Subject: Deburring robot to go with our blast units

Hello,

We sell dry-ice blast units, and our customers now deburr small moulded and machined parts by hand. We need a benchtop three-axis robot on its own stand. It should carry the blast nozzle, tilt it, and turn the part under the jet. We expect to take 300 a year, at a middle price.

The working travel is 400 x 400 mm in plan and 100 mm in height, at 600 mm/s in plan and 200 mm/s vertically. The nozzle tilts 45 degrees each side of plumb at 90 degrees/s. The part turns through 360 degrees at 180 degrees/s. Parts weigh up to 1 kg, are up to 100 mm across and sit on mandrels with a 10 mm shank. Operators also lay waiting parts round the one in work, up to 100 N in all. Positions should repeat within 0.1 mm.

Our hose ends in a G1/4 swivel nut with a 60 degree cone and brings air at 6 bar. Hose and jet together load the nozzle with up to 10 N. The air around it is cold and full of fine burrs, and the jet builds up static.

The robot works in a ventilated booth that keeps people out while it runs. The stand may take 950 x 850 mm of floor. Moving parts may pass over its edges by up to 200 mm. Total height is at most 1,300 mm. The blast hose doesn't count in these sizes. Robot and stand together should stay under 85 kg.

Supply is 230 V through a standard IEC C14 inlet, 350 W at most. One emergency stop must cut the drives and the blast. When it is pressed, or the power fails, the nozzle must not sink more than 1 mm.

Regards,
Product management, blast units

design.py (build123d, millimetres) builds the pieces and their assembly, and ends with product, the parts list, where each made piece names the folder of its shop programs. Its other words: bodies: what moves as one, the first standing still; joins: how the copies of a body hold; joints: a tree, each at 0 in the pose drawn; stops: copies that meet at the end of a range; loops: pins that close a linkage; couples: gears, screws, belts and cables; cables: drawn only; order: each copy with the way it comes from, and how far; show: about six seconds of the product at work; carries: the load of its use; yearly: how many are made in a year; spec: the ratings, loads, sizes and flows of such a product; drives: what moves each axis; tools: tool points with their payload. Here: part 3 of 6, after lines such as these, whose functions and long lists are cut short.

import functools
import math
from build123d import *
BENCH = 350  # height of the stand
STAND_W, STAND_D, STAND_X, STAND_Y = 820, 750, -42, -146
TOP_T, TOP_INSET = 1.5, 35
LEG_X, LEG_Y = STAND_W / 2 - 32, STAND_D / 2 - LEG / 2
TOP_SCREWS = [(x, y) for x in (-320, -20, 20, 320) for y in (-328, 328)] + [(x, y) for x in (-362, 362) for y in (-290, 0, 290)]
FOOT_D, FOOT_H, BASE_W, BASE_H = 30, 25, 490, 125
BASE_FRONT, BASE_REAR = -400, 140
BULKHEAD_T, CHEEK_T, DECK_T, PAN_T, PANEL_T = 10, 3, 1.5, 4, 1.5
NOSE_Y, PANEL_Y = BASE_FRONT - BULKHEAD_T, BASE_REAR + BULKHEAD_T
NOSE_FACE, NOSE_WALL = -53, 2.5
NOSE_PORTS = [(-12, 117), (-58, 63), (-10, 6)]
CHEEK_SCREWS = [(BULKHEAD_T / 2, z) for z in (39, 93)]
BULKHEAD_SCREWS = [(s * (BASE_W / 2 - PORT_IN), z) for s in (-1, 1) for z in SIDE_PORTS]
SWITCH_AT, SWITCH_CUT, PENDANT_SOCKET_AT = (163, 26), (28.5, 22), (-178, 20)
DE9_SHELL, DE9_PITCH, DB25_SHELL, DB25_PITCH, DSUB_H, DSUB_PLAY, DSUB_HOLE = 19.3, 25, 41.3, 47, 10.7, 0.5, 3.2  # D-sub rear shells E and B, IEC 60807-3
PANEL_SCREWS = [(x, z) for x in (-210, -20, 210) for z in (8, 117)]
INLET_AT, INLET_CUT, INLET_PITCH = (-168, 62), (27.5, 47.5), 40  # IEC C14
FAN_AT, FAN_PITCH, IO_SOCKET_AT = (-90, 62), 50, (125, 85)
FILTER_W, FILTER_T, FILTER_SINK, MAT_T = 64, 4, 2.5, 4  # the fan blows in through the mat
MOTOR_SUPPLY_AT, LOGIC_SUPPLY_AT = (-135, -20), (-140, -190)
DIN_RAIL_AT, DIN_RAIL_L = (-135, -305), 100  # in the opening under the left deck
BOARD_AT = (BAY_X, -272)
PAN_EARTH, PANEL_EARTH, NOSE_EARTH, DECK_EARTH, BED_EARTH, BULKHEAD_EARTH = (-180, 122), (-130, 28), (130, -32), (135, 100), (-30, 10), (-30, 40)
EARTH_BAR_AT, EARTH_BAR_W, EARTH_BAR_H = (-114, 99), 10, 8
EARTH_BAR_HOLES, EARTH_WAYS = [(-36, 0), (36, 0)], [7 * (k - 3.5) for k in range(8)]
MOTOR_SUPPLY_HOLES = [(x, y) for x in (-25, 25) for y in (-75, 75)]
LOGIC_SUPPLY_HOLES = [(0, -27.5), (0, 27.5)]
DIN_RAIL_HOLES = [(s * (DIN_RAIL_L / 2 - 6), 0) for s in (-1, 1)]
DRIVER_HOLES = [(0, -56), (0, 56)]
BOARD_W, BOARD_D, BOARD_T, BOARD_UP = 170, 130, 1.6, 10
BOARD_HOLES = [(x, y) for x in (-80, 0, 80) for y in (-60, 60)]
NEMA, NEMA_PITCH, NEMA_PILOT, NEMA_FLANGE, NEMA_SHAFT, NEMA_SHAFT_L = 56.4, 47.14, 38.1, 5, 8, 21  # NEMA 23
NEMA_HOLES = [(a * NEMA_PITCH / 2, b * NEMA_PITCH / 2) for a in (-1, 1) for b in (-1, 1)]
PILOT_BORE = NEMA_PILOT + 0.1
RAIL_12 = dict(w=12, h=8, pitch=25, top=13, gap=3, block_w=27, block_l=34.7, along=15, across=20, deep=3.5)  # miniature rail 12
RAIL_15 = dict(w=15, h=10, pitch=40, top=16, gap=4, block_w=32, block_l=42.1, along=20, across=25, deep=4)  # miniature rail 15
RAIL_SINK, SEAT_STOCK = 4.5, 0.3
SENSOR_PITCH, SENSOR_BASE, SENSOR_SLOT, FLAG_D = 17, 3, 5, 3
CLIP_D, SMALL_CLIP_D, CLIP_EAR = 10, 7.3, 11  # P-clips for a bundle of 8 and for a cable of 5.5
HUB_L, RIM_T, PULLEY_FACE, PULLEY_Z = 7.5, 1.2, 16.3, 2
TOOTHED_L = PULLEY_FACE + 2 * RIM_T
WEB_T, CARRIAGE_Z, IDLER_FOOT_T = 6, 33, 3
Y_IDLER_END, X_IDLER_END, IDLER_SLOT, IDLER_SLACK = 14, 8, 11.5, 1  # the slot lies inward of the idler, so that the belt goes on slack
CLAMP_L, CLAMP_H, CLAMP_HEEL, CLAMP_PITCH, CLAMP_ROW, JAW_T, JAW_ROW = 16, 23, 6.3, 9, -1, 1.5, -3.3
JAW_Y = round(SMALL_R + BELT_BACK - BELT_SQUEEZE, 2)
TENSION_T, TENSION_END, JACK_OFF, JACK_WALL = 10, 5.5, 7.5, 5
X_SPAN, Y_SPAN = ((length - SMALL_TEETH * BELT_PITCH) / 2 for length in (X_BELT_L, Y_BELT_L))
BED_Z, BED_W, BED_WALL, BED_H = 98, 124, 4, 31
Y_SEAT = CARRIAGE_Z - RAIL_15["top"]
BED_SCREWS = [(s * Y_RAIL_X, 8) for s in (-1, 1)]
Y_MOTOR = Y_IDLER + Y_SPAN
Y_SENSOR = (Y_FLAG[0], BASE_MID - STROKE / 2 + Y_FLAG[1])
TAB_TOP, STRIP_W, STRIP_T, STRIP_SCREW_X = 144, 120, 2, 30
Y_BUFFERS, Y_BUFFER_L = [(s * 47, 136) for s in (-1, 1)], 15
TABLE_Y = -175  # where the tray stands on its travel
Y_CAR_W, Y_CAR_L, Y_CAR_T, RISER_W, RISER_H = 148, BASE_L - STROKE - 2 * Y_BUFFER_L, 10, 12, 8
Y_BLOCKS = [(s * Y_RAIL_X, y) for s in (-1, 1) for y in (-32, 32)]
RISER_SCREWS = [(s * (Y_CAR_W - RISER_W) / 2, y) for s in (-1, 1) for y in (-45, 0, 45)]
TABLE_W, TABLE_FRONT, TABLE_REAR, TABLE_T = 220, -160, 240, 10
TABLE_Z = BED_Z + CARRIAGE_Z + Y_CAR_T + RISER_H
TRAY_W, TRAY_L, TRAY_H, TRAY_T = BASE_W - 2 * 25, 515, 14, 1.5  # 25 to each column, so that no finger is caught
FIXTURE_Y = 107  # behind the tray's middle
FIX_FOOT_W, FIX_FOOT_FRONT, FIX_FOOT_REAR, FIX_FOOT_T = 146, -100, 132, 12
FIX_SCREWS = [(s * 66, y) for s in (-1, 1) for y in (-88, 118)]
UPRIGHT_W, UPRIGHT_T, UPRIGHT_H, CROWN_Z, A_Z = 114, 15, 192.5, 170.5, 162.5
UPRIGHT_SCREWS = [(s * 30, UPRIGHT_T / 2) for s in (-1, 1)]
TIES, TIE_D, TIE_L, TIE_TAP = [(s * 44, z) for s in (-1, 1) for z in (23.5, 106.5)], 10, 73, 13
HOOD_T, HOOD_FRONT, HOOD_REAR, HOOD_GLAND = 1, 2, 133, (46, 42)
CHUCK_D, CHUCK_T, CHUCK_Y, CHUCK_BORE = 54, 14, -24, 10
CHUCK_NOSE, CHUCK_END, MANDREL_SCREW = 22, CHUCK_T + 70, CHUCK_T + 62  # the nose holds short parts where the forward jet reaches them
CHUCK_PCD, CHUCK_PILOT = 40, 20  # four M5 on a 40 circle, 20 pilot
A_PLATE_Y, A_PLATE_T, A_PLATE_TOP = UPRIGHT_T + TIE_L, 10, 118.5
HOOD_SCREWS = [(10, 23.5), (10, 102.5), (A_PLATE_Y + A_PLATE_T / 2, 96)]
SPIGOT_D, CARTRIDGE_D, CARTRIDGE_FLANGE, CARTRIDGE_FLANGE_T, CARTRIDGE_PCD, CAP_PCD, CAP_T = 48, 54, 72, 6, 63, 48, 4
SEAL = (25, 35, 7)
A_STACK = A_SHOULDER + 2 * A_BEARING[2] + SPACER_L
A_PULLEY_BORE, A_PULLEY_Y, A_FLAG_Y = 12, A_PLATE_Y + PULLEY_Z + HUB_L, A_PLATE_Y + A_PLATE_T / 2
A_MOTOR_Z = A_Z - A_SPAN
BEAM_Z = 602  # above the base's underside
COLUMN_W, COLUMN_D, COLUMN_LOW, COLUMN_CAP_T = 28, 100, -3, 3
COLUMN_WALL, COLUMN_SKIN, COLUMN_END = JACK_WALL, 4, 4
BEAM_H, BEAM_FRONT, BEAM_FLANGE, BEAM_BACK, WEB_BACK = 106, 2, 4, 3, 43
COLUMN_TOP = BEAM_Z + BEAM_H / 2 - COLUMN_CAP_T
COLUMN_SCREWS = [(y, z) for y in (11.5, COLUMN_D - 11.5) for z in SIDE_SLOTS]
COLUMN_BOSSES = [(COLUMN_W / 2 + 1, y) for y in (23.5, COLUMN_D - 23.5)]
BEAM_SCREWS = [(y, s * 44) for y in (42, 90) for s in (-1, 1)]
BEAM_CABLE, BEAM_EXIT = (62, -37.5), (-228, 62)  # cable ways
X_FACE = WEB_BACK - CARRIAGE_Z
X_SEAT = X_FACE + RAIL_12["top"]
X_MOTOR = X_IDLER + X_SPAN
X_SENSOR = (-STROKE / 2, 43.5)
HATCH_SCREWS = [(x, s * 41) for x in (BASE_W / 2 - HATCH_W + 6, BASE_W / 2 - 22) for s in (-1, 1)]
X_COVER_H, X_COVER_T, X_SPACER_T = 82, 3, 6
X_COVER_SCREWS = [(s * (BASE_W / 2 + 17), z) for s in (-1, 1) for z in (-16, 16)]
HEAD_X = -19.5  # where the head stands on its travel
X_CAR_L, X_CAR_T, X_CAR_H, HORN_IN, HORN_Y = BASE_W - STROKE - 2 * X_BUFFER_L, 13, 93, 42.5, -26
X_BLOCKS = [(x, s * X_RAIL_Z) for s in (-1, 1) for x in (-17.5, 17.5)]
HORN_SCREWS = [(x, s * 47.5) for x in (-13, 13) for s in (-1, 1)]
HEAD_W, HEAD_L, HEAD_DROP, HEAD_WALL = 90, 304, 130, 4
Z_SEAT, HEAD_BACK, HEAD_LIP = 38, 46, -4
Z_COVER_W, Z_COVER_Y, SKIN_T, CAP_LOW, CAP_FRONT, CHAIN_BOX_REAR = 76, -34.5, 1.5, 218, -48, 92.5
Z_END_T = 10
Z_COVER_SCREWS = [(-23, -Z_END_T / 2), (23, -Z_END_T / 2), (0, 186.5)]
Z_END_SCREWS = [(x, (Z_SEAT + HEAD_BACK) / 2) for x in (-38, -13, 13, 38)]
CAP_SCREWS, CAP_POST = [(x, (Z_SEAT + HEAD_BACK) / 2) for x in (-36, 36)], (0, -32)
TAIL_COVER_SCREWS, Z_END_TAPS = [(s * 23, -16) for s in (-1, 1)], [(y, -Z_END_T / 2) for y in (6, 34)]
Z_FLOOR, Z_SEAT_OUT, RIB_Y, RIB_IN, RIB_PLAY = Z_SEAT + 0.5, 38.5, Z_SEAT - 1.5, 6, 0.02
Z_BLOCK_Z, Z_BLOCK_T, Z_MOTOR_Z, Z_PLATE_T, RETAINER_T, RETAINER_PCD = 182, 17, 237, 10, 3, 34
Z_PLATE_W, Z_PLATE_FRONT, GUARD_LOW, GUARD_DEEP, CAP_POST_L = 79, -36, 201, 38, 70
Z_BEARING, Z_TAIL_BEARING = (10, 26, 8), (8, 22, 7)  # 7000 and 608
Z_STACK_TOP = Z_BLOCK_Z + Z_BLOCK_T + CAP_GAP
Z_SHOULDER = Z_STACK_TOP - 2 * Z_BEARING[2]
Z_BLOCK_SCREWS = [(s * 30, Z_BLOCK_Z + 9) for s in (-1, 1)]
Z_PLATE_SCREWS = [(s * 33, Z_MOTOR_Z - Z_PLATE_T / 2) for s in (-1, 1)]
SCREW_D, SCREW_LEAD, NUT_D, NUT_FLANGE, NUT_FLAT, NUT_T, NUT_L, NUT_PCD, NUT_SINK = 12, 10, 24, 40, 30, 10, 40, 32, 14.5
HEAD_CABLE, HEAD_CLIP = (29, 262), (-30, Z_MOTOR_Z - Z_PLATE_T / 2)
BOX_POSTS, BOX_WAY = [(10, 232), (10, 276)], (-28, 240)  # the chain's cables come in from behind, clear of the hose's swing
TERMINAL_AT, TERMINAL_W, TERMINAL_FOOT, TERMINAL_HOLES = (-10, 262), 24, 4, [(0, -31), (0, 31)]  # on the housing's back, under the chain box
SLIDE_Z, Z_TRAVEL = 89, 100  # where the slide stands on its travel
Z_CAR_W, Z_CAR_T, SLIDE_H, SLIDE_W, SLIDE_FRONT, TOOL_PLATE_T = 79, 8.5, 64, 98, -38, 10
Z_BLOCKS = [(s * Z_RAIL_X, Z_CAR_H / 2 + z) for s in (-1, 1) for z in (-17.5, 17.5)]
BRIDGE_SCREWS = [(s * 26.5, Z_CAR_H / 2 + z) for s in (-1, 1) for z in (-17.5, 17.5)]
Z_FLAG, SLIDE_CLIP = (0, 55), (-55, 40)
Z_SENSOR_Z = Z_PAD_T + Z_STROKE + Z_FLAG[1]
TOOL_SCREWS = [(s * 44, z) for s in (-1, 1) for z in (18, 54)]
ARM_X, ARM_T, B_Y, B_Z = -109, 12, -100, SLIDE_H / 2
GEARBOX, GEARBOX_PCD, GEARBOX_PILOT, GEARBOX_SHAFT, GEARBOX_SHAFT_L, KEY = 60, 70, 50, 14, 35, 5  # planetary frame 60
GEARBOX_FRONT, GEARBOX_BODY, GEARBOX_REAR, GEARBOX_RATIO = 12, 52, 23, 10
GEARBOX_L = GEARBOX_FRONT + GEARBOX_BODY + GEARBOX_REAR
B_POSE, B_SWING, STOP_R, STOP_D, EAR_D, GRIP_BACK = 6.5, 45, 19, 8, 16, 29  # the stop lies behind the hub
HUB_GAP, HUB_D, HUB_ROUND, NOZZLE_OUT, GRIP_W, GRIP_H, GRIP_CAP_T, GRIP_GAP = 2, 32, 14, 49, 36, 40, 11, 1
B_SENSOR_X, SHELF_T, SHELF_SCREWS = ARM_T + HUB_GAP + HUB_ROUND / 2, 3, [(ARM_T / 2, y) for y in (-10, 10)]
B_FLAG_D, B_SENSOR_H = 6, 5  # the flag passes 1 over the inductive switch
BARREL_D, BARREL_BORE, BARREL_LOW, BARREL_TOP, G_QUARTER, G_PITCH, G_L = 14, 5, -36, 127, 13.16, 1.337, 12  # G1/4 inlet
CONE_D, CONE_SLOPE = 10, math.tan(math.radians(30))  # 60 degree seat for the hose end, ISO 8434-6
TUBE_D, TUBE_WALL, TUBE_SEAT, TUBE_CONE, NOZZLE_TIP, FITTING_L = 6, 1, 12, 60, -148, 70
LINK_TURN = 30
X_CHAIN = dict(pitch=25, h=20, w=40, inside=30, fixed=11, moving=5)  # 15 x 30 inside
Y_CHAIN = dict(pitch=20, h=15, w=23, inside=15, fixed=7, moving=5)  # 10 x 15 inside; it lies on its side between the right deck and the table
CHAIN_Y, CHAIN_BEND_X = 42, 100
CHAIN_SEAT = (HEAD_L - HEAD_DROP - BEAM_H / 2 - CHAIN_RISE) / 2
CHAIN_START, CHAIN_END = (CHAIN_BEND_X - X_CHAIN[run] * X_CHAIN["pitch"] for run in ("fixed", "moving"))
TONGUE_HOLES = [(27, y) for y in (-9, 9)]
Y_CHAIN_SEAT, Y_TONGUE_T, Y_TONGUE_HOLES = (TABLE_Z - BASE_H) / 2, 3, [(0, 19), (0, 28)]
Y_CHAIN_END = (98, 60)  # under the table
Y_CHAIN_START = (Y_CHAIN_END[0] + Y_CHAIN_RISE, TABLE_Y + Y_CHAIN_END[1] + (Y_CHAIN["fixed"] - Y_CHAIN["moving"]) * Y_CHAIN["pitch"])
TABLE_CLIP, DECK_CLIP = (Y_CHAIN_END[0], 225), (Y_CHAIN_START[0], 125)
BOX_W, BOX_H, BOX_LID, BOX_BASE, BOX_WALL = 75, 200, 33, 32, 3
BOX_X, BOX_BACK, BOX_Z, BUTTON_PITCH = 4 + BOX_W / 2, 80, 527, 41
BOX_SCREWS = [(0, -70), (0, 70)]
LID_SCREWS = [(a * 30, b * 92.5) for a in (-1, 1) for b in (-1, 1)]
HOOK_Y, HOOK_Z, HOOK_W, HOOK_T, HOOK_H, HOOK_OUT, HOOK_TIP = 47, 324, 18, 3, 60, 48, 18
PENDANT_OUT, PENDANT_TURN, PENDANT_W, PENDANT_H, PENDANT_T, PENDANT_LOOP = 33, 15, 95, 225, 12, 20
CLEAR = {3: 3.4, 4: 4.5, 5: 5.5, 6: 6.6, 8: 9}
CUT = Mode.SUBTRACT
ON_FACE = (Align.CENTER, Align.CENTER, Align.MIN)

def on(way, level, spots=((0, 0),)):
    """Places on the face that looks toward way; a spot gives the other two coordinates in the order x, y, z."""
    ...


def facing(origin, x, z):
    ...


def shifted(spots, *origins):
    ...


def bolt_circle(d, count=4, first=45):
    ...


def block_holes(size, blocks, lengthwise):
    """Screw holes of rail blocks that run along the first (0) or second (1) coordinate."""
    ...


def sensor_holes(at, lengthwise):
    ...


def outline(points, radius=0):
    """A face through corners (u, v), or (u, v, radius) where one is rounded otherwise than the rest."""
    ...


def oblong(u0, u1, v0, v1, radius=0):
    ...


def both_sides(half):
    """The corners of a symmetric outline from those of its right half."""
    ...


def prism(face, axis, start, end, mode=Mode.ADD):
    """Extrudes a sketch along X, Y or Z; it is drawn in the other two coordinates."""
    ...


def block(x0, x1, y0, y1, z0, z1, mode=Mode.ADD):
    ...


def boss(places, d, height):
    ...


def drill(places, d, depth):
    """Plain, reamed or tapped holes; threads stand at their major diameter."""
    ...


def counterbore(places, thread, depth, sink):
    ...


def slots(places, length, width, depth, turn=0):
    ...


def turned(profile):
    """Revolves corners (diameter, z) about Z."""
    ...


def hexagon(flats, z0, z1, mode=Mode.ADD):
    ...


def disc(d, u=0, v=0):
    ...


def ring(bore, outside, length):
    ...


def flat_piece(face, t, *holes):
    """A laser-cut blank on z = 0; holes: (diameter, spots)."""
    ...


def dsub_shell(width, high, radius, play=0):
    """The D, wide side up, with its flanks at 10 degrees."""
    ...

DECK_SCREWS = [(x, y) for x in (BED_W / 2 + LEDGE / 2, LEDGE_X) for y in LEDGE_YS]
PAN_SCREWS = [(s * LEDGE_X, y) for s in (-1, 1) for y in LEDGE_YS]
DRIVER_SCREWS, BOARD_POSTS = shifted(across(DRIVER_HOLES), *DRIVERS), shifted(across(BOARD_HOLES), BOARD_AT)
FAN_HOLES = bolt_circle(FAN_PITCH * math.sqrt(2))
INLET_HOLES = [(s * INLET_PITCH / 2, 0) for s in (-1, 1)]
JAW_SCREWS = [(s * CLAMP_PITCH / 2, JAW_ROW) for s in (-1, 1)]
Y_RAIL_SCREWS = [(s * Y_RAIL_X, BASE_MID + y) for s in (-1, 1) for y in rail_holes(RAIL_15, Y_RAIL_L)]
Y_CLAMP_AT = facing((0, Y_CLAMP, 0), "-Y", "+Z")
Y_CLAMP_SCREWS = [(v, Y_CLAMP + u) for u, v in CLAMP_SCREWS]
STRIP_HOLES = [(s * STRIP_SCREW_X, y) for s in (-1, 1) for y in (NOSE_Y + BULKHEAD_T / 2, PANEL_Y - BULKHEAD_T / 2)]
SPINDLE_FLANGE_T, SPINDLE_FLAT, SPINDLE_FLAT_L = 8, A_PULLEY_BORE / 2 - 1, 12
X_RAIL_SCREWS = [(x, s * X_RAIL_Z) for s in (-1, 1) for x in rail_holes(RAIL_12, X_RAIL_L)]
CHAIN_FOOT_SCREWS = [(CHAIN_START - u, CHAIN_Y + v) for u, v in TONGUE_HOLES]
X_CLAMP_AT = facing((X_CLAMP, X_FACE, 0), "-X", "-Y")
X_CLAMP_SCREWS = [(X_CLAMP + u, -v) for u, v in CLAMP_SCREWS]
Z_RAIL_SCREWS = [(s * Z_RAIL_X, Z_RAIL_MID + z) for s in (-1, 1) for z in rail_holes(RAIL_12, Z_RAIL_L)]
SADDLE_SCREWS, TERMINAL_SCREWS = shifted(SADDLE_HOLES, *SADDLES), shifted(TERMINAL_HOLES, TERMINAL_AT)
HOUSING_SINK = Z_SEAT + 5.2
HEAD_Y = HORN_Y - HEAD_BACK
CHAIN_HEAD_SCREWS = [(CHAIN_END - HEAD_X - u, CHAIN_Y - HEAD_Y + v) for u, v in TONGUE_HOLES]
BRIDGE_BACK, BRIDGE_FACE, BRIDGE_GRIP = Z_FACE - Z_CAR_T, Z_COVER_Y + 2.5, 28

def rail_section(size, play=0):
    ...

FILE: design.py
def rail_block(size):
    w, l = size["block_w"] / 2, size["block_l"] / 2
    with BuildPart() as part:
        block(7 - l, l - 7, -w, w, size["gap"], size["top"])
        block(-l, l, 0.4 - w, w - 0.4, size["gap"], size["top"] - 0.4)  # end caps with wipers
        prism(rail_section(size, 0.03), "X", -l, l, CUT)
        drill(on("+Z", size["top"], block_holes(size, [(0, 0)], 0)), 3, size["deep"])
    return part.part


def bearing_ring(size, outer):
    """Balls, cage and seals are left off"""
    bore, outside, wide = size
    split = round(bore + 0.32 * (outside - bore), 1)
    return ring(split + 0.1, outside, wide) if outer else ring(bore, split, wide)


def make_lip_seal():
    bore, outside, wide = SEAL
    with BuildPart() as part:
        turned([(bore + 1, 0), (outside + 0.3, 0), (outside + 0.3, wide), (outside - 2.4, wide), (outside - 2.4, 1.5), (bore + 3, 1.5), (bore + 3, 5.5), (bore - 0.6, 5), (bore + 1, 2)])
    return part.part


def lock_nut(thread, outside):
    with BuildPart() as part:
        turned([(thread, 0), (thread * 1.3 + 1, 0), (thread * 1.3 + 1, 0.6), (outside, 1.5), (outside, 6), (thread, 6)])
        with PolarLocations(outside / 2, 4):
            Box(3, 3, 14, mode=CUT)
    return part.part


Z_NUT_END, Z_SCREW_END = Z_STACK_TOP + 6.5, Z_MOTOR_Z - NEMA_SHAFT_L - 1
Z_THREAD_L = Z_NUT_END - Z_STACK_TOP + 1.5  # the thread runs on under the upper bearing, so that the lock nut clamps the inner rings
Z_TAIL_SEAT = Z_TAIL_BEARING[0] + 0.005  # ground to k5, a light press in the 608


def make_ball_screw():
    with BuildPart() as part:
        turned([(0, -8), (7, -8), (Z_TAIL_SEAT, -7.5), (Z_TAIL_SEAT, 0), (SCREW_D, 0), (SCREW_D, Z_SHOULDER), (Z_BEARING[0], Z_SHOULDER), (Z_BEARING[0], Z_NUT_END), (8, Z_NUT_END), (8, Z_SCREW_END), (0, Z_SCREW_END)])
        block(-4, 4, 3.5, 5, Z_NUT_END + 1, Z_SCREW_END, CUT)
    return part.part


def make_ball_nut():
    """z = 0 on the flange's seat."""
    with BuildPart() as part:
        prism(disc(NUT_FLANGE) & oblong(-NUT_FLANGE, NUT_FLANGE, -NUT_FLAT / 2, NUT_FLAT / 2), "Z", -NUT_T, 0)
        boss(on("+Z", 0), NUT_D, NUT_L - NUT_T)
        drill(on("-Z", -NUT_T), SCREW_D, NUT_L)
        drill(on("+Z", 0, bolt_circle(NUT_PCD)), CLEAR[4], NUT_T)
    return part.part


COUPLING_L, COUPLING_HUB, COUPLING_SCREWS = 22, 7, [(0, 4), (0, 18)]


def make_coupling():
    """Flexible beam coupling; a set screw bears on each shaft's flat. Its bore is relieved under the beams, so that no shaft bridges them."""
    with BuildPart() as part:
        add(ring(NEMA_SHAFT, 20, COUPLING_L))
        drill(on("+Z", COUPLING_L - COUPLING_HUB), NEMA_SHAFT + 2, COUPLING_L - 2 * COUPLING_HUB)
        for k, z in enumerate((7.7, 9.7, 11.7, 13.7)):
            block(-11, 11, 6 * (-1) ** k, -11 * (-1) ** k, z, z + 0.6, CUT)
        drill(on("+Y", 10, COUPLING_SCREWS), 4, 10)
    return part.part


GEARBOX_HOLES = bolt_circle(GEARBOX_PCD)


def make_gearbox_case():
    """z = 0 on the output flange; the motor bolts on at the far end."""
    with BuildPart() as part:
        for low, high in ((-GEARBOX_FRONT, 0), (-GEARBOX_L, GEARBOX_REAR - GEARBOX_L)):
            prism(oblong(-GEARBOX / 2, GEARBOX / 2, -GEARBOX / 2, GEARBOX / 2, 4), "Z", low, high)
        boss(on("+Z", 0), GEARBOX_PILOT, 3)
        drill(on("+Z", 3), GEARBOX_SHAFT + 0.1, GEARBOX_FRONT + 3)
        drill(on("-Z", -GEARBOX_L), PILOT_BORE, 4)
        drill(on("-Z", -GEARBOX_L), 22, GEARBOX_REAR)
        drill(on("+Z", 0, GEARBOX_HOLES), 5, 10)
        drill(on("-Z", -GEARBOX_L, NEMA_HOLES), 4, 10)
        drill(on("+Y", GEARBOX / 2, [(0, 11 - GEARBOX_L)]), 7, GEARBOX / 2)  # key's way to the input's set screw
    return part.part


def make_gearbox_ring():
    return ring(46, GEARBOX - 1, GEARBOX_BODY)


def make_gearbox_output():
    """Planet carrier and keyed shaft."""
    with BuildPart() as part:
        turned([(0, -44), (45, -44), (45, -GEARBOX_FRONT - 0.1), (GEARBOX_SHAFT, -GEARBOX_FRONT - 0.1), (GEARBOX_SHAFT, GEARBOX_SHAFT_L - 0.5), (GEARBOX_SHAFT - 1, GEARBOX_SHAFT_L), (0, GEARBOX_SHAFT_L)])
        slots(on("+X", GEARBOX_SHAFT / 2, [(0, ARM_T + HUB_GAP + 9)]), 16, KEY, 3, 90)
    return part.part


def make_gearbox_input():
    """Sun gear and the hub that takes the motor's shaft; z = 0 on the motor's flange."""
    with BuildPart() as part:
        turned([(NEMA_SHAFT, 5), (21.8, 5), (21.8, GEARBOX_REAR + 0.1), (30, GEARBOX_REAR + 0.1), (30, 28), (10, 28), (10, GEARBOX_L - 44.1), (0, GEARBOX_L - 44.1), (0, 22), (NEMA_SHAFT, 22)])
        drill(on("+Y", 11, [(0, 11)]), 4, 11)
    return part.part


def make_home_switch():
    """Slotted optical switch; the flag passes along x."""
    with BuildPart() as part:
        block(-12, 12, -5, 5, 0, SENSOR_BASE)
        block(-3.5, 3.5, -5, 5, SENSOR_BASE, 12)
        block(-4, 4, -SENSOR_SLOT / 2, SENSOR_SLOT / 2, 4.5, 12, CUT)
        drill(on("+Z", SENSOR_BASE, sensor_holes((0, 0), 0)), CLEAR[3], SENSOR_BASE)
    return part.part


def make_tilt_switch():
    """Flat inductive switch, potted; it senses through its top."""
    with BuildPart() as part:
        prism(oblong(-12, 12, -5, 5, 1), "Z", 0, B_SENSOR_H)
        counterbore(on("+Z", B_SENSOR_H, sensor_holes((0, 0), 0)), 3, B_SENSOR_H, B_SENSOR_H - SENSOR_BASE)
    return part.part


# ================================================================ Bought: chains and hose

def chain_cheeks(size, x0, x1, outer):
    """Side plates from a pin at x0 to x1: the outer pair has holes, the inner pair studs."""
    h, inner, plate = size["h"], size["inside"] / 2, (size["w"] - size["inside"]) / 4 - 0.1
    near = size["w"] / 2 - plate if outer else inner
    face, far = disc(h, x0) + oblong(x0, x1, -h / 2, h / 2), near + plate
    for s in (-1, 1):
        prism(face - disc(0.3 * h + 0.2, x0) if outer else face, "Y", s * near if s > 0 else -far, s * far if s > 0 else -near)
        if not outer:
            boss(on("+Y" if s > 0 else "-Y", s * far, [(x0, 0)]), 0.3 * h, plate)


def chain_frame(size, way=1):
    """The closed middle of a link, just clear of its neighbour's cheeks."""
    h, w, inner = size["h"] / 2, size["w"] / 2, size["inside"] / 2
    block(way * (h + 0.5), way * (h + 4.5), -w, w, -h, h)
    block(way * (h + 0.5), way * (h + 4.5), -inner, inner, 2 - h, h - 2, CUT)


def chain_link(size):
    """Pins at x = 0 and x = pitch; it bends toward +z."""
    pitch, h, inner = size["pitch"], size["h"] / 2, size["inside"] / 2
    with BuildPart() as part:
        chain_frame(size)
        chain_cheeks(size, 0, h + 2, True)
        chain_cheeks(size, pitch, h + 2, False)
        block(1, pitch - 1, 0.2 - inner, inner - 0.2, -h, 2 - h)
        block(5, pitch - 5, 0.2 - inner, inner - 0.2, h - 2, h)
    return part.part


def chain_end(way, thick, hole):
    h, w = X_CHAIN["h"] / 2, X_CHAIN["w"] / 2
    with BuildPart() as part:
        block(way * (h + 0.5), way * 33, -w, w, -CHAIN_SEAT, thick - CHAIN_SEAT)
        for s in (-1, 1):
            block(way * (h + 0.5), way * 16, s * X_CHAIN["inside"] / 2, s * w, -h, h)
        chain_cheeks(X_CHAIN, 0, way * (h + 2), way > 0)
        drill(on("-Z", -CHAIN_SEAT, [(way * u, v) for u, v in TONGUE_HOLES]), hole, thick)
    return part.part


def make_chain_foot():
    return chain_end(-1, 3, CLEAR[3])


def make_chain_head():
    return chain_end(1, 7, 3)


def side_chain_end(way):
    """Its tongue lies beside a cheek: toward -y on the fixed end (way -1), toward +y on the moving end."""
    h = Y_CHAIN["h"] / 2
    with BuildPart() as part:
        chain_frame(Y_CHAIN, way)
        chain_cheeks(Y_CHAIN, 0, way * (h + 2), way > 0)
        block(way * (h + 0.5), way * 33, way * (Y_CHAIN_SEAT - Y_TONGUE_T), way * Y_CHAIN_SEAT, -h, h)
        drill(on("+Y" if way > 0 else "-Y", way * Y_CHAIN_SEAT, [(way * v, u) for u, v in Y_TONGUE_HOLES]), CLEAR[3], Y_TONGUE_T)
    return part.part


def make_hose_fitting():
    """Swivel nut, sealing cone and crimped ferrule; z = 0 at the nut's mouth."""
    with BuildPart() as part:
        hexagon(19, 0, 17)
        turned([(0, 17), (17, 17), (17, 21), (0, 21)])
        hexagon(19, 21, 28)
        turned([(0, 28), (19, 28), (22.5, 31), (22.5, FITTING_L), (0, FITTING_L)])
        drill(on("-Z", 0), G_QUARTER, G_L + 1.5)
        turned([(0, G_L - 2.5), (CONE_D - 5 * CONE_SLOPE, G_L - 2.5), (CONE_D, G_L), (CONE_D, G_L + 1.5), (0, G_L + 1.5)])
        drill(on("-Z", 0), BARREL_BORE, FITTING_L)
    return part.part


def make_hose_coupling():
    """G1/2 bulkhead union, for a sheet under z = 0."""
    with BuildPart() as part:
        turned([(0, -22), (21, -22), (21, 8), (24, 8), (24, 45), (0, 45)])
        hexagon(27, 0, 8)
        drill(on("+Z", 45), 10, 67)
    return part.part


# ================================================================ Bought: electrics

def power_supply(w, l, holes, thread, terminals):
    """Enclosed supply, 30 high, with its terminals at +y."""
    with BuildPart() as part:
        block(-w / 2, w / 2, -l / 2, l / 2, 0, 30)
        block(2 - w / 2, w / 2 - 2, l / 2 - 17, l / 2, 8, 30, CUT)
        with Locations(*[(9.5 * (k - (terminals - 1) / 2), l / 2 - 9, 8) for k in range(terminals)]):
            Box(8, 12, 12, align=ON_FACE)
        slots(on("+Z", 30, [(x, -12) for x in range(-30, 31, 10)]), l / 2, 4, 1, 90)
        drill(on("-Z", 0, holes), thread, 5)
    return part.part


def make_stepper_driver():
    with BuildPart() as part:
        block(-16.5, 16.5, -61, 61, 0, 3)
        block(-16.5, 16.5, -50, 50, 3, 75)
        with Locations(*[(15, y, 6) for y in range(-42, 43, 12)]):
            Box(12, 7, 70, align=ON_FACE, mode=CUT)  # cooling fins
        block(-6, 6, 6, 40, 75, 85)  # motor and supply plug
        block(-6, 6, -40, -8, 75, 85)  # step and direction plug
        drill(on("+Z", 3, DRIVER_HOLES), CLEAR[4], 3)
    return part.part


def make_din_rail():
    with BuildPart() as part:
        prism(outline(both_sides([(13.5, 0), (13.5, 6.5), (17.5, 6.5), (17.5, 7.5), (12.5, 7.5), (12.5, 1)])), "X", -DIN_RAIL_L / 2, DIN_RAIL_L / 2)  # EN 60715, 35 x 7.5
        drill(on("+Z", 1, DIN_RAIL_HOLES), CLEAR[4], 1)
    return part.part


RELAY_STEP, CONTACTOR_STEP = (44, 60), (22, 50)  # the rows of terminals: from the rail's middle, and high


def din_unit(width, side_view):
    """Its foot hooks under the rail's rims; z = 0 under the rail."""
    with BuildPart() as part:
        prism(outline(both_sides(side_view)), "X", -width / 2, width / 2)
        prism(outline(both_sides([(16.8, 4), (16.8, 6.5), (17.5, 6.5), (17.5, 7.5)])), "X", -width, width, CUT)
    return part.part


def make_safety_relay():
    return din_unit(22.5, [(50, 4), (50, RELAY_STEP[1]), (38, RELAY_STEP[1]), (38, 88)])


def make_contactor():
    return din_unit(45, [(29, 4), (29, CONTACTOR_STEP[1]), (15, CONTACTOR_STEP[1]), (15, 61)])


def make_earth_bar():
    """Each way takes one wire from +y, under a screw of its own."""
    w, h = EARTH_BAR_W / 2, EARTH_BAR_H
    with BuildPart() as part:
        block(-42, 42, -w, w, 0, h)
        boss(on("+Z", h, [(x, 0) for x in EARTH_WAYS]), 5.5, 3)
        drill(on("+Y", w, [(x, h / 2) for x in EARTH_WAYS]), 4.2, w + 2)
        drill(on("+Z", h, EARTH_BAR_HOLES), CLEAR[4], h)
    return part.part


TAG_T, SPRING_WASHER, CORNER_WASHER = 0.8, (4.1, 7.6, 0.9), (8.4, 16, 1.6)


def make_earth_tag():
    """Its teeth, which bite through the anodising, are left off"""
    return flat_piece(disc(9) + oblong(-2.5, 2.5, 0, 14), TAG_T, (4.3, [(0, 0)]))


def make_mains_inlet():
    """C14 with fuse drawer and filter; z = 0 on the panel."""
    w, h = INLET_CUT
    with BuildPart() as part:
        prism(outline(both_sides([(15.5, -26, 2), (15.5, -10), (26, 0, 5), (15.5, 10), (15.5, 26, 2)])), "Z", 0, 3)
        prism(oblong(0.2 - w / 2, w / 2 - 0.2, 0.2 - h / 2, h / 2 - 0.2, 2), "Z", -45, 0)
        prism(outline(both_sides([(12, -21), (12, -9), (7, -4)])), "Z", -14, 3, CUT)
        with Locations((-7, -15, -14), (7, -15, -14), (0, -11, -14)):
            Box(2, 4, 14, align=ON_FACE)
        block(-11, 11, 6, 19, 3, 4)
        drill(on("+Z", 3, INLET_HOLES), CLEAR[3], 3)
    return part.part


def make_power_switch():
    """Snap-in rocker; z = 0 on the panel."""
    w, h = SWITCH_CUT
    with BuildPart() as part:
        prism(oblong(-16.5, 16.5, -13, 13, 1.5), "Z", 0, 2.2)
        prism(oblong(0.1 - w / 2, w / 2 - 0.1, 0.1 - h / 2, h / 2 - 0.1, 2), "Z", -20, 0)
        prism(outline([(-9, 2.2), (9, 2.2), (9, 6), (0, 3.8), (-9, 3)]), "X", -12, 12)
        for s in (-1, 1):
            prism(outline([(s * (w / 2 - 0.2), -NOSE_WALL), (s * (w / 2 + 0.5), -NOSE_WALL), (s * (w / 2 - 0.2), -10)]), "Y", -5, 5)
    return part.part


def make_fan():
    with BuildPart() as part:
        prism(oblong(-30, 30, -30, 30, 4) - disc(57), "Z", 0, 25)
        boss(on("+Z", 0), 26, 23)
        block(-29, 29, -1.5, 1.5, 0, 2)
        with PolarLocations(19.5, 7), Locations(Location((0, 0, 13), (50, 0, 0))):
            Box(15, 20, 1)
        drill(on("-Z", 0, FAN_HOLES), 4, 25)
    return part.part


def make_filter_frame():
    """The fan's screws hold it; z = 0 on the panel."""
    with BuildPart() as part:
        prism(oblong(-FILTER_W / 2, FILTER_W / 2, -FILTER_W / 2, FILTER_W / 2, 2) - disc(58), "Z", 0, FILTER_T)
        counterbore(on("+Z", FILTER_T, FAN_HOLES), 4, FILTER_T, FILTER_SINK)
    return part.part


def make_filter_mat():
    return flat_piece(oblong(-FILTER_W / 2, FILTER_W / 2, -FILTER_W / 2, FILTER_W / 2, 2), MAT_T)


def make_filter_cover():
    """It pulls off the frame by hand, so that the mat can be washed."""
    w, top = FILTER_W / 2, FILTER_T + MAT_T
    with BuildPart() as part:
        prism(oblong(-w - 1.5, w + 1.5, -w - 1.5, w + 1.5, 3.5), "Z", 0.5, top + 1.5)
        prism(oblong(-w, w, -w, w, 2), "Z", 0, top, CUT)
        slots(on("+Z", top + 1.5, [(0, 7 * k) for k in range(-4, 5)]), 58, 5, 1.5)
    return part.part


def dsub_nose(width, play=0):
    """The mating shell of a socket with that rear shell."""
    return dsub_shell(width - 3, 7.9, 2.5, play)


def dsub_socket(width, pitch):
    """Mounted from the front; z = 0 on the panel."""
    with BuildPart() as part:
        prism(oblong(-pitch / 2 - 3, pitch / 2 + 3, -6.3, 6.3, 1), "Z", 0, 1)
        prism(dsub_shell(width, DSUB_H, 3), "Z", -4, 0)
        prism(dsub_nose(width), "Z", -9, 7)
        drill(on("+Z", 1, [(-pitch / 2, 0), (pitch / 2, 0)]), DSUB_HOLE, 1)
    return part.part


def make_pendant_plug():
    """DE-9 in a moulded hood; z = 0 on the panel."""
    with BuildPart() as part:
        prism(dsub_nose(DE9_SHELL, 0.6), "Z", 1, 8)
        prism(outline(both_sides([(16, 7.5), (16, 26), (7, 42)]), 2), "Y", -7.5, 7.5)
        turned([(0, 42), (11, 42), (8, 56), (0, 56)])
        prism(dsub_nose(DE9_SHELL, -0.02), "Z", 1, 7, CUT)
    return part.part


def round_socket(pins):
    """GX16; z = 0 on the panel."""
    with BuildPart() as part:
        turned([(0, -14), (16, -14), (16, 0), (19, 0), (19, 2), (16, 2), (16, 9), (12.5, 9), (12.5, 2), (0, 2)])
        boss(on("+Z", 2, bolt_circle(8, pins, 10 * pins)), 1.5, 5)
    return part.part


def round_plug(pins):
    with BuildPart() as part:
        turned([(0, 2), (12.4, 2), (12.4, 9), (16, 9), (16, 3), (19, 3), (19, 14), (15, 14), (15, 30), (11, 36), (11, 40), (0, 40)])
        drill(on("-Z", 2, bolt_circle(8, pins, 10 * pins)), 1.6, 6)
    return part.part


def make_terminal_strip():
    """A row of plugs for the chain's cables and one for the head's leads; z = 0 on the wall."""
    w = TERMINAL_W / 2
    with BuildPart() as part:
        block(-w, w, -36, 36, 0, TERMINAL_FOOT)
        block(-w, w, -27, 27, TERMINAL_FOOT, 28)
        block(-1, 1, -27, 27, 14, 28, CUT)
        drill(on("+Z", TERMINAL_FOOT, TERMINAL_HOLES), CLEAR[3], TERMINAL_FOOT)
    return part.part


BUTTONS = [(0, k * BUTTON_PITCH) for k in (1.5, 0.5, -0.5, -1.5)]


def box_half(depth):
    """A tub on z = 0 with a post in each corner."""
    w, h, t = BOX_W / 2, BOX_H / 2, BOX_WALL
    prism(oblong(-w, w, -h, h, 4), "Z", 0, depth)
    prism(oblong(t - w, w - t, t - h, h - t, 2) - [disc(11, *p) for p in LID_SCREWS], "Z", t, depth, CUT)


def make_box_base():
    with BuildPart() as part:
        box_half(BOX_BASE)
        boss(on("+Z", 0, BOX_SCREWS), 10, 11)
        drill(on("-Z", 0, BOX_SCREWS), 4, 9.5)
        drill(on("+Z", BOX_BASE, LID_SCREWS), 3, 10)
        drill(on("-Y", -BOX_H / 2, [(0, BOX_BASE / 2 + 3)]), 12.2, BOX_WALL)
    return part.part


def make_box_lid():
    """z = 0 on its face."""
    with BuildPart() as part:
        box_half(BOX_LID)
        drill(on("-Z", 0, BUTTONS), 22.5, BOX_WALL)
        counterbore(on("-Z", 0, LID_SCREWS), 3, BOX_LID, 4)
    return part.part


def make_button_body():
    """22 mm operator: bezel and barrel; z = 0 on the panel."""
    with BuildPart() as part:
        turned([(0, -18), (22, -18), (22, 0), (29.5, 0), (29.5, 8), (27, 11), (23, 11), (23, 3), (0, 3)])
    return part.part


def make_contact_block():
    """Its collar screws onto the operator's barrel; z = 0 under the panel."""
    with BuildPart() as part:
        boss(on("-Z", 0), 29, 19)
        block(-14, 14, -15, 15, -44, -19)
        drill(on("+Z", 0), 22, 18)
    return part.part


def make_button_cap():
    with BuildPart() as part:
        turned([(0, 3), (22.5, 3), (22.5, 11, 1), (0, 11)])
    return part.part


def make_mushroom():
    with BuildPart() as part:
        turned([(0, 3), (22.5, 3), (22.5, 16), (40, 18), (40, 26, 3), (22, 29, 8), (0, 29)])
    return part.part

def pendant_outline(inset):
    w, h = PENDANT_W / 2 - inset, PENDANT_H - inset
    return outline(both_sides([(w - 8, -h), (w - 8, -115), (w, -95), (w, -inset)]), 14)


def make_pendant_front():
    """Face with screen and keys toward +z; it hangs by its loop above y = 0."""
    with BuildPart() as part:
        prism(pendant_outline(0), "Z", 0, PENDANT_T)
        prism(oblong(-26, 26, -5, PENDANT_LOOP + 8, 6) - oblong(-19, 19, 0, PENDANT_LOOP, 3), "Z", 0, 7)
        block(-33, 33, -78, -20, PENDANT_T - 1, PENDANT_T, CUT)
        with Locations((0, -160, PENDANT_T)), GridLocations(13, 13, 5, 7):
            Box(10, 9, 1, align=ON_FACE)
    return part.part


def make_pendant_back():
    with BuildPart() as part:
        prism(pendant_outline(4), "Z", -PENDANT_T - 4, 0)
        fillet(part.faces().sort_by(Axis.Z)[0].edges(), 4)
    return part.part


# ================================================================ Where things stand

def within(frame, places):
    return [frame * place for place in places]


STAND = Pos(STAND_X, STAND_Y, BENCH)
BASE = Pos(0, 0, BENCH + FOOT_H)
PAN = BASE * Pos(0, 0, PAN_T)
PANEL = BASE * facing((0, PANEL_Y + PANEL_T, 0), "+X", "-Y")
NOSE = BASE * Pos(0, NOSE_Y, 0)
BOARD = PAN * Pos(*BOARD_AT, BOARD_UP) * Rot(0, 0, 90)
BED = BASE * Pos(0, 0, BED_Z)
Y_DRIVE = BED * facing((0, Y_MOTOR, 0), "-Y", "+Z")
Y_CAR = BED * Pos(0, TABLE_Y, CARRIAGE_Z)
TABLE = BASE * Pos(0, TABLE_Y, TABLE_Z)
FIXTURE = TABLE * Pos(0, FIXTURE_Y, TABLE_T + TRAY_T + FIX_FOOT_T)
A_AXIS = FIXTURE * facing((0, 0, A_Z), "+X", "+Y")
A_DRIVE = FIXTURE * facing((0, A_PLATE_Y, A_MOTOR_Z), "+Z", "+Y")
CHUCK = FIXTURE * facing((0, CHUCK_Y, A_Z), "+X", "-Y")
LARGE_PULLEY = A_AXIS * Pos(0, 0, A_PULLEY_Y + TOOTHED_L + HUB_L) * Rot(0, 180, 0)
BEAM = BASE * Pos(0, 0, BEAM_Z)
X_DRIVE = BEAM * facing((X_MOTOR, WEB_BACK, 0), "-X", "-Y")
X_CAR = BEAM * Pos(HEAD_X, 0, 0)
HEAD = X_CAR * Pos(0, HEAD_Y, -HEAD_DROP)
Z_DRIVE = HEAD * Pos(0, 0, Z_MOTOR_Z) * Rot(180, 0, 0)
Z_SCREW = HEAD * Rot(0, 0, 180)
COUPLING = Z_SCREW * Pos(0, 0, Z_NUT_END + 0.5)
SLIDE = HEAD * Pos(0, 0, SLIDE_Z)
ARM = SLIDE * Pos(ARM_X, B_Y, B_Z)
GEARBOX_AT = ARM * facing((0, 0, 0), "+Y", "+X") * Rot(0, 0, -180)
B_DRIVE = GEARBOX_AT * Pos(0, 0, -GEARBOX_L)
TILTED = ARM * Rot(B_POSE, 0, 0)
HUB = TILTED * Pos(ARM_T + HUB_GAP, 0, 0)
NOZZLE = TILTED * Pos(NOZZLE_OUT, 0, 0)
RIGHT_FACE = BASE * Pos(BASE_W / 2 + COLUMN_W, 0, 0)
CRADLE = RIGHT_FACE * Pos(0, BOX_BACK, BOX_Z)
BOX = CRADLE * facing((BOX_X, 0, 0), "+X", "-Y")
BOX_FACE = BOX * Pos(0, 0, BOX_BASE + BOX_LID)
HOOK = RIGHT_FACE * Pos(0, HOOK_Y, HOOK_Z)
PENDANT = HOOK * Pos(PENDANT_OUT, 0, HOOK_T - PENDANT_LOOP) * Rot(0, 0, PENDANT_TURN) * facing((0, 0, 0), "-Y", "-X")
PENDANT_SOCKET = NOSE * on("-Y", NOSE_FACE, [PENDANT_SOCKET_AT])[0]
GLANDS = [(FIXTURE * on("+Y", HOOD_REAR + HOOD_T, [HOOD_GLAND])[0], HOOD_T), (BOX * on("-Y", -BOX_H / 2, [(0, BOX_BASE / 2 + 3)])[0], BOX_WALL)]
CABLE_BUSHES = [BEAM * on("+Z", BEAM_H / 2, [BEAM_EXIT])[0], HEAD * on("+Y", CHAIN_BOX_REAR, [BOX_WAY])[0]]
REAR = lambda spots: within(BASE, on("+Y", PANEL_Y + PANEL_T, spots))
FILTER = REAR([FAN_AT])[0]
INLET_SCREWS = REAR(shifted(INLET_HOLES, INLET_AT))
SOCKET_SCREWS = [p * Pos(s * pitch / 2, 0, 0) for p, pitch in ((PENDANT_SOCKET, DE9_PITCH), (REAR([IO_SOCKET_AT])[0], DB25_PITCH)) for s in (-1, 1)]
PANEL_NUTS = [p * Pos(0, 0, -wall - 2.4) * Rot(0, 0, 30) for p, wall in zip(SOCKET_SCREWS + INLET_SCREWS, [NOSE_WALL] * 2 + [PANEL_T] * 4)]
# Each earth tag has a screw of its own and a spring washer: with a nut inside the pan, the rear panel, the nose and the decks, in a thread of the bed and the front bulkhead
EARTH_STUDS = [(BASE * on("-Z", 0, [PAN_EARTH])[0], PAN_T), (REAR([PANEL_EARTH])[0], PANEL_T), (NOSE * on("-Z", 0, [NOSE_EARTH])[0], NOSE_WALL),
               *[(BASE * Pos(s * DECK_EARTH[0], DECK_EARTH[1], BASE_H), DECK_T) for s in (-1, 1)]]
STUD_TAGS = [p * Pos(0, 0, -wall - TAG_T) * Rot(0, 0, turn) for (p, wall), turn in zip(EARTH_STUDS, (0, 180, 90, 180, 180))]
TAPPED_TAGS = [BED * on("-Z", 0, [BED_EARTH])[0] * Rot(0, 0, 90), BASE * on("+Y", BASE_FRONT, [BULKHEAD_EARTH])[0] * Rot(0, 0, 180)]
EARTH_TAGS = STUD_TAGS + TAPPED_TAGS
EARTH_WASHERS = [p * Pos(0, 0, -SPRING_WASHER[2]) for p in STUD_TAGS] + [p * Pos(0, 0, TAG_T) for p in TAPPED_TAGS]
CLIPS = [HEAD * on("-Y", Z_PLATE_FRONT, [HEAD_CLIP])[0], SLIDE * on("+Y", SLIDE_FRONT, [SLIDE_CLIP])[0] * Rot(0, 0, 180)]
SMALL_CLIPS = [TABLE * on("-Z", 0, [TABLE_CLIP])[0] * Rot(0, 0, 180), BASE * Pos(*DECK_CLIP, BASE_H)]
LEGS = [(a * LEG_X, b * LEG_Y) for a in (-1, 1) for b in (-1, 1)]
DRIVES = [Y_DRIVE, X_DRIVE, A_DRIVE]
IDLERS = [Y_DRIVE * Pos(Y_SPAN, 0, 0), X_DRIVE * Pos(X_SPAN, 0, 0)]
CLAMPS = [Y_CAR * Y_CLAMP_AT, X_CAR * X_CLAMP_AT]
HOME_SWITCHES = {"Y": BED * facing((*Y_SENSOR, WEB_T), "+Y", "+Z"), "X": BEAM * facing((X_SENSOR[0], WEB_BACK - WEB_T, X_SENSOR[1]), "+X", "-Y"), "Z": HEAD * facing((0, Z_FLOOR, Z_SENSOR_Z), "+Z", "-Y"),
                 "A": FIXTURE * Pos(0, A_FLAG_Y, A_PLATE_TOP)}
TILT_SWITCH = ARM * facing((B_SENSOR_X, 0, -B_Z), "+Y", "+Z")


def chain_angles(size, x=0):
    """The slope of each link when the moving end has gone x toward the bend."""
    count = size["fixed"] + 180 // LINK_TURN + size["moving"]
    return [min(max(LINK_TURN * (k + 0.5 - size["fixed"] - x / (2 * size["pitch"])), 0), 180) for k in range(count)]


def chain_places(size, start):
    """Each link's place, and last that of the chain's head."""
    at, places = Vector(), []
    for angle in chain_angles(size) + [180]:
        places.append(start * Pos(at) * Rot(0, -angle, 0))
        at += Vector(math.cos(math.radians(angle)), 0, math.sin(math.radians(angle))) * size["pitch"]
    return places


*CHAIN, CHAIN_HEAD = chain_places(X_CHAIN, BEAM * Pos(CHAIN_START, CHAIN_Y, BEAM_H / 2 + CHAIN_SEAT))
*TABLE_CHAIN, TABLE_CHAIN_HEAD = chain_places(Y_CHAIN, BASE * facing((*Y_CHAIN_START, BASE_H + Y_CHAIN_SEAT), "-Y", "-X"))

CAP, BUTTON, SET = "ISO4762", "ISO7380", "ISO4026"
END_WAYS = (("-X", -1), ("+X", 1))
SCREWS = {  # standard, thread, length, places
    "Corner bolt": (CAP, 8, 40, within(STAND, on("+Z", CORNER_WASHER[2] - TOP_T, LEGS))),
    "Top screw": ("TAPPING", 4.2, 9.5, within(STAND, on("+Z", 0, TOP_SCREWS))),
    "Frame screw": (CAP, 6, 16, within(BASE, on("-Y", NOSE_Y + 6.2, BULKHEAD_SCREWS) + on("+Y", PANEL_Y - 6.2, BULKHEAD_SCREWS))),
    "Bed screw": (CAP, 5, 16, within(BED, on("-Y", NOSE_Y + 5.2, BED_SCREWS) + on("+Y", PANEL_Y - 5.2, BED_SCREWS))),
    "Buffer screw": (BUTTON, 4, 16, within(BASE, on("-Y", NOSE_Y, Y_BUFFERS) + on("+Y", PANEL_Y, Y_BUFFERS))),
    "Nose screw": (BUTTON, 4, 10, [p for way, s in END_WAYS for p in within(NOSE, on(way, s * BASE_W / 2, NOSE_PORTS + CHEEK_SCREWS))]),
    "Deck screw": (BUTTON, 3, 6, within(BASE, on("+Z", BASE_H, [(s * x, y) for s in (-1, 1) for x, y in DECK_SCREWS]))),
    "Pan screw": (BUTTON, 3, 8, within(BASE, on("-Z", 0, PAN_SCREWS))),
    "Panel screw": (BUTTON, 4, 10, REAR(PANEL_SCREWS)),
    "Fan screw": (BUTTON, 4, 10, within(FILTER, on("+Z", FILTER_T - FILTER_SINK, FAN_HOLES))),
    "Inlet screw": (BUTTON, 3, 8, [p * Pos(0, 0, 3) for p in INLET_SCREWS]),
    "Socket screw": (CAP, 3, 6, [p * Pos(0, 0, 1) for p in SOCKET_SCREWS]),
    "Motor supply screw": (BUTTON, 4, 8, within(BASE, on("-Z", 0, shifted(MOTOR_SUPPLY_HOLES, MOTOR_SUPPLY_AT)))),
    "Logic supply screw": (BUTTON, 3, 8, within(BASE, on("-Z", 0, shifted(LOGIC_SUPPLY_HOLES, LOGIC_SUPPLY_AT)))),
    "Driver screw": (BUTTON, 4, 8, within(PAN, on("+Z", 3, DRIVER_SCREWS))),
    "DIN rail screw": (BUTTON, 4, 6, within(PAN, on("+Z", 1, shifted(DIN_RAIL_HOLES, DIN_RAIL_AT)))),
    "Earth screw": (BUTTON, 4, 10, [p for p, _ in EARTH_STUDS] + [p * Pos(0, 0, TAG_T + SPRING_WASHER[2]) for p in TAPPED_TAGS]),
    "Earth bar screw": (CAP, 4, 12, within(PAN, on("+Z", EARTH_BAR_H, shifted(EARTH_BAR_HOLES, EARTH_BAR_AT)))),
    "Board screw": (BUTTON, 3, 6, within(BOARD, on("+Z", BOARD_T, BOARD_HOLES))),
    "Y rail screw": (CAP, 3, 12, within(BED, on("+Z", Y_SEAT + RAIL_15["h"] - RAIL_SINK, Y_RAIL_SCREWS))),
    "Y block screw": (CAP, 3, 10, within(Y_CAR, on("+Z", Y_CAR_T - 3.5, block_holes(RAIL_15, Y_BLOCKS, 1)))),
    "Strip screw": (BUTTON, 3, 8, within(BASE, on("+Z", TAB_TOP + STRIP_T, STRIP_HOLES))),
    "Table screw": (CAP, 5, 16, within(TABLE, on("+Z", TABLE_T - 5.2, RISER_SCREWS))),
    "Motor screw": (CAP, 4, 12, [p for drive in (Y_DRIVE, X_DRIVE, Z_DRIVE, B_DRIVE) for p in within(drive, on("-Z", -NEMA_FLANGE, NEMA_HOLES))]),
    "Pulley set screw, thread lock": (SET, 4, 4, [drive * on("+Y", NEMA_SHAFT / 2 + 3.5, [(0, PULLEY_Z + HUB_L / 2)])[0] for drive in DRIVES]),
    "Idler screw": (BUTTON, 5, 40, [p * Pos(0, 0, WEB_T + IDLER_FOOT_T + TOOTHED_L + 1) for p in IDLERS]),
    "Jack screw": (CAP, 4, 25, [p * on("+X", end + JACK_WALL, [(JACK_OFF, -TENSION_T / 2)])[0] for p, end in zip(IDLERS, (Y_IDLER_END, X_IDLER_END))]),
    "Clamp screw": (CAP, 3, 12, within(Y_CAR, on("+Z", Y_CAR_T - 3.5, Y_CLAMP_SCREWS)) + within(X_CAR, on("-Y", X_FACE - X_CAR_T + 6, X_CLAMP_SCREWS))),
    "Jaw screw": (BUTTON, 3, 6, [p for clamp in CLAMPS for p in within(clamp, on("+Y", JAW_Y + JAW_T, JAW_SCREWS))]),
    "Switch screw": (BUTTON, 3, 6, [p for at in (*HOME_SWITCHES.values(), TILT_SWITCH) for p in within(at, on("+Z", SENSOR_BASE, sensor_holes((0, 0), 0)))]),
    "Foot screw": (CAP, 6, 16, within(FIXTURE, on("+Z", -6.2, FIX_SCREWS))),
    "Upright screw": (CAP, 6, 16, within(FIXTURE, on("-Z", 6.2 - FIX_FOOT_T, UPRIGHT_SCREWS))),
    "Tie screw": (CAP, 4, 20, within(FIXTURE, on("-Y", 4.2, TIES) + on("+Y", A_PLATE_Y + A_PLATE_T, TIES))),
    "Cartridge screw": (CAP, 4, 12, within(A_AXIS, on("+Z", UPRIGHT_T + CARTRIDGE_FLANGE_T, bolt_circle(CARTRIDGE_PCD)))),
    "Bearing cap screw": (CAP, 3, 10, within(A_AXIS, on("+Z", A_STACK + CAP_T, bolt_circle(CAP_PCD)))),
    "A motor screw": (CAP, 4, 20, within(A_DRIVE, on("-Z", -NEMA_FLANGE, NEMA_HOLES))),
    "Spindle set screw, thread lock": (SET, 5, 8, within(LARGE_PULLEY, on("+Y", SPINDLE_FLAT + 8, [(0, HUB_L / 2)]))),
    "Workpiece clamp screw": (CAP, 5, 16, within(CHUCK, on("+Z", CHUCK_T - 5.2, bolt_circle(CHUCK_PCD)))),
    "Mandrel set screw": (SET, 5, 6, within(CHUCK, on("+Y", CHUCK_NOSE / 2, [(0, MANDREL_SCREW)]))),
    "Hood screw": (BUTTON, 3, 6, [p for way, s in END_WAYS for p in within(FIXTURE, on(way, s * (UPRIGHT_W / 2 + HOOD_T), HOOD_SCREWS))]),
    "Column screw": (CAP, 6, 12, [p for way, s in END_WAYS for p in within(BASE, on(way, s * (BASE_W / 2 + COLUMN_WALL), COLUMN_SCREWS))]),
    "Column cap screw": (BUTTON, 3, 10, within(BASE, on("+Z", COLUMN_TOP + COLUMN_CAP_T, [(s * (BASE_W / 2 + x), y) for s in (-1, 1) for x, y in COLUMN_BOSSES]))),
    "Beam screw": (CAP, 5, 16, [p for way, s in END_WAYS for p in within(BEAM, on(way, s * (BASE_W / 2 + COLUMN_WALL), BEAM_SCREWS))]),
    "Hatch screw": (BUTTON, 3, 6, within(BEAM, on("+Y", COLUMN_D + SKIN_T, HATCH_SCREWS))),
    "X cover screw": (BUTTON, 4, 16, within(BEAM, on("-Y", -X_SPACER_T - X_COVER_T, X_COVER_SCREWS))),
    "X rail screw": (CAP, 3, 8, within(BEAM, on("-Y", X_SEAT - RAIL_12["h"] + RAIL_SINK, X_RAIL_SCREWS))),
    "X block screw": (CAP, 3, 10, within(X_CAR, on("-Y", X_FACE - X_CAR_T + 6, block_holes(RAIL_12, X_BLOCKS, 0)))),
    "Housing screw": (CAP, 5, 12, within(HEAD, on("-Y", HOUSING_SINK, shifted(HORN_SCREWS, (0, HEAD_DROP))))),
    "Z rail screw": (CAP, 3, 10, within(HEAD, on("-Y", Z_SEAT - RAIL_12["h"] + RAIL_SINK, Z_RAIL_SCREWS))),
    "Z block screw": (CAP, 3, 8, within(SLIDE, on("-Y", BRIDGE_BACK + 3.5, block_holes(RAIL_12, Z_BLOCKS, 1)))),
    "Bridge screw": (CAP, 5, 35, within(SLIDE, on("-Y", BRIDGE_BACK - BRIDGE_GRIP, BRIDGE_SCREWS))),
    "Ball nut screw": (CAP, 4, 20, within(SLIDE, on("-Z", NUT_SINK - NUT_T, bolt_circle(NUT_PCD)))),
    "Z mount screw": (CAP, 4, 16, within(HEAD, on("+Y", HEAD_BACK, Z_BLOCK_SCREWS + Z_PLATE_SCREWS))),
    "Retainer screw": (CAP, 3, 10, within(HEAD, on("+Z", Z_STACK_TOP + RETAINER_T, bolt_circle(RETAINER_PCD)))),
    "Coupling set screw, thread lock": (SET, 4, 6, within(COUPLING, on("+Y", NEMA_SHAFT / 2 + 5.5, COUPLING_SCREWS))),
    "End plate screw": (CAP, 3, 16, within(HEAD, on("-Z", -Z_END_T, Z_END_SCREWS))),
    "Tail cover screw": (CAP, 4, 8, within(HEAD, on("-Z", -Z_END_T - SKIN_T, TAIL_COVER_SCREWS))),
    "Z cover screw": (BUTTON, 3, 6, within(HEAD, on("-Y", Z_COVER_Y - SKIN_T, Z_COVER_SCREWS))),
    "Motor cap screw": (BUTTON, 3, 6, within(HEAD, on("+Z", HEAD_L + SKIN_T, CAP_SCREWS + [CAP_POST]))),
    "Chain head screw": (BUTTON, 3, 8, within(HEAD, on("+Z", HEAD_L + SKIN_T, CHAIN_HEAD_SCREWS))),
    "Clip screw": (BUTTON, 3, 8, [p * Pos(CLIP_EAR, 0, 2) for p in CLIPS + SMALL_CLIPS]),
    "Chain box screw": (BUTTON, 3, 6, within(HEAD, on("+Y", CHAIN_BOX_REAR, BOX_POSTS))),
    "Terminal strip screw": (BUTTON, 3, 10, within(HEAD, on("+Y", HEAD_BACK + TERMINAL_FOOT, TERMINAL_SCREWS))),
    "Saddle screw": (BUTTON, 3, 10, within(HEAD, on("+X", HEAD_W / 2, SADDLE_SCREWS))),
    "Chain foot screw": (BUTTON, 3, 6, within(BEAM, on("+Z", BEAM_H / 2 + 3, CHAIN_FOOT_SCREWS))),
    "Y chain screw": (BUTTON, 3, 8, within(BASE, on("+Z", BASE_H + Y_TONGUE_T, shifted(Y_TONGUE_HOLES, Y_CHAIN_START))) + within(TABLE, on("-Z", -Y_TONGUE_T, shifted(Y_TONGUE_HOLES, Y_CHAIN_END)))),
    "Tool plate screw": (CAP, 4, 16, within(SLIDE, on("-Y", SLIDE_FRONT - TOOL_PLATE_T + 4.2, TOOL_SCREWS))),
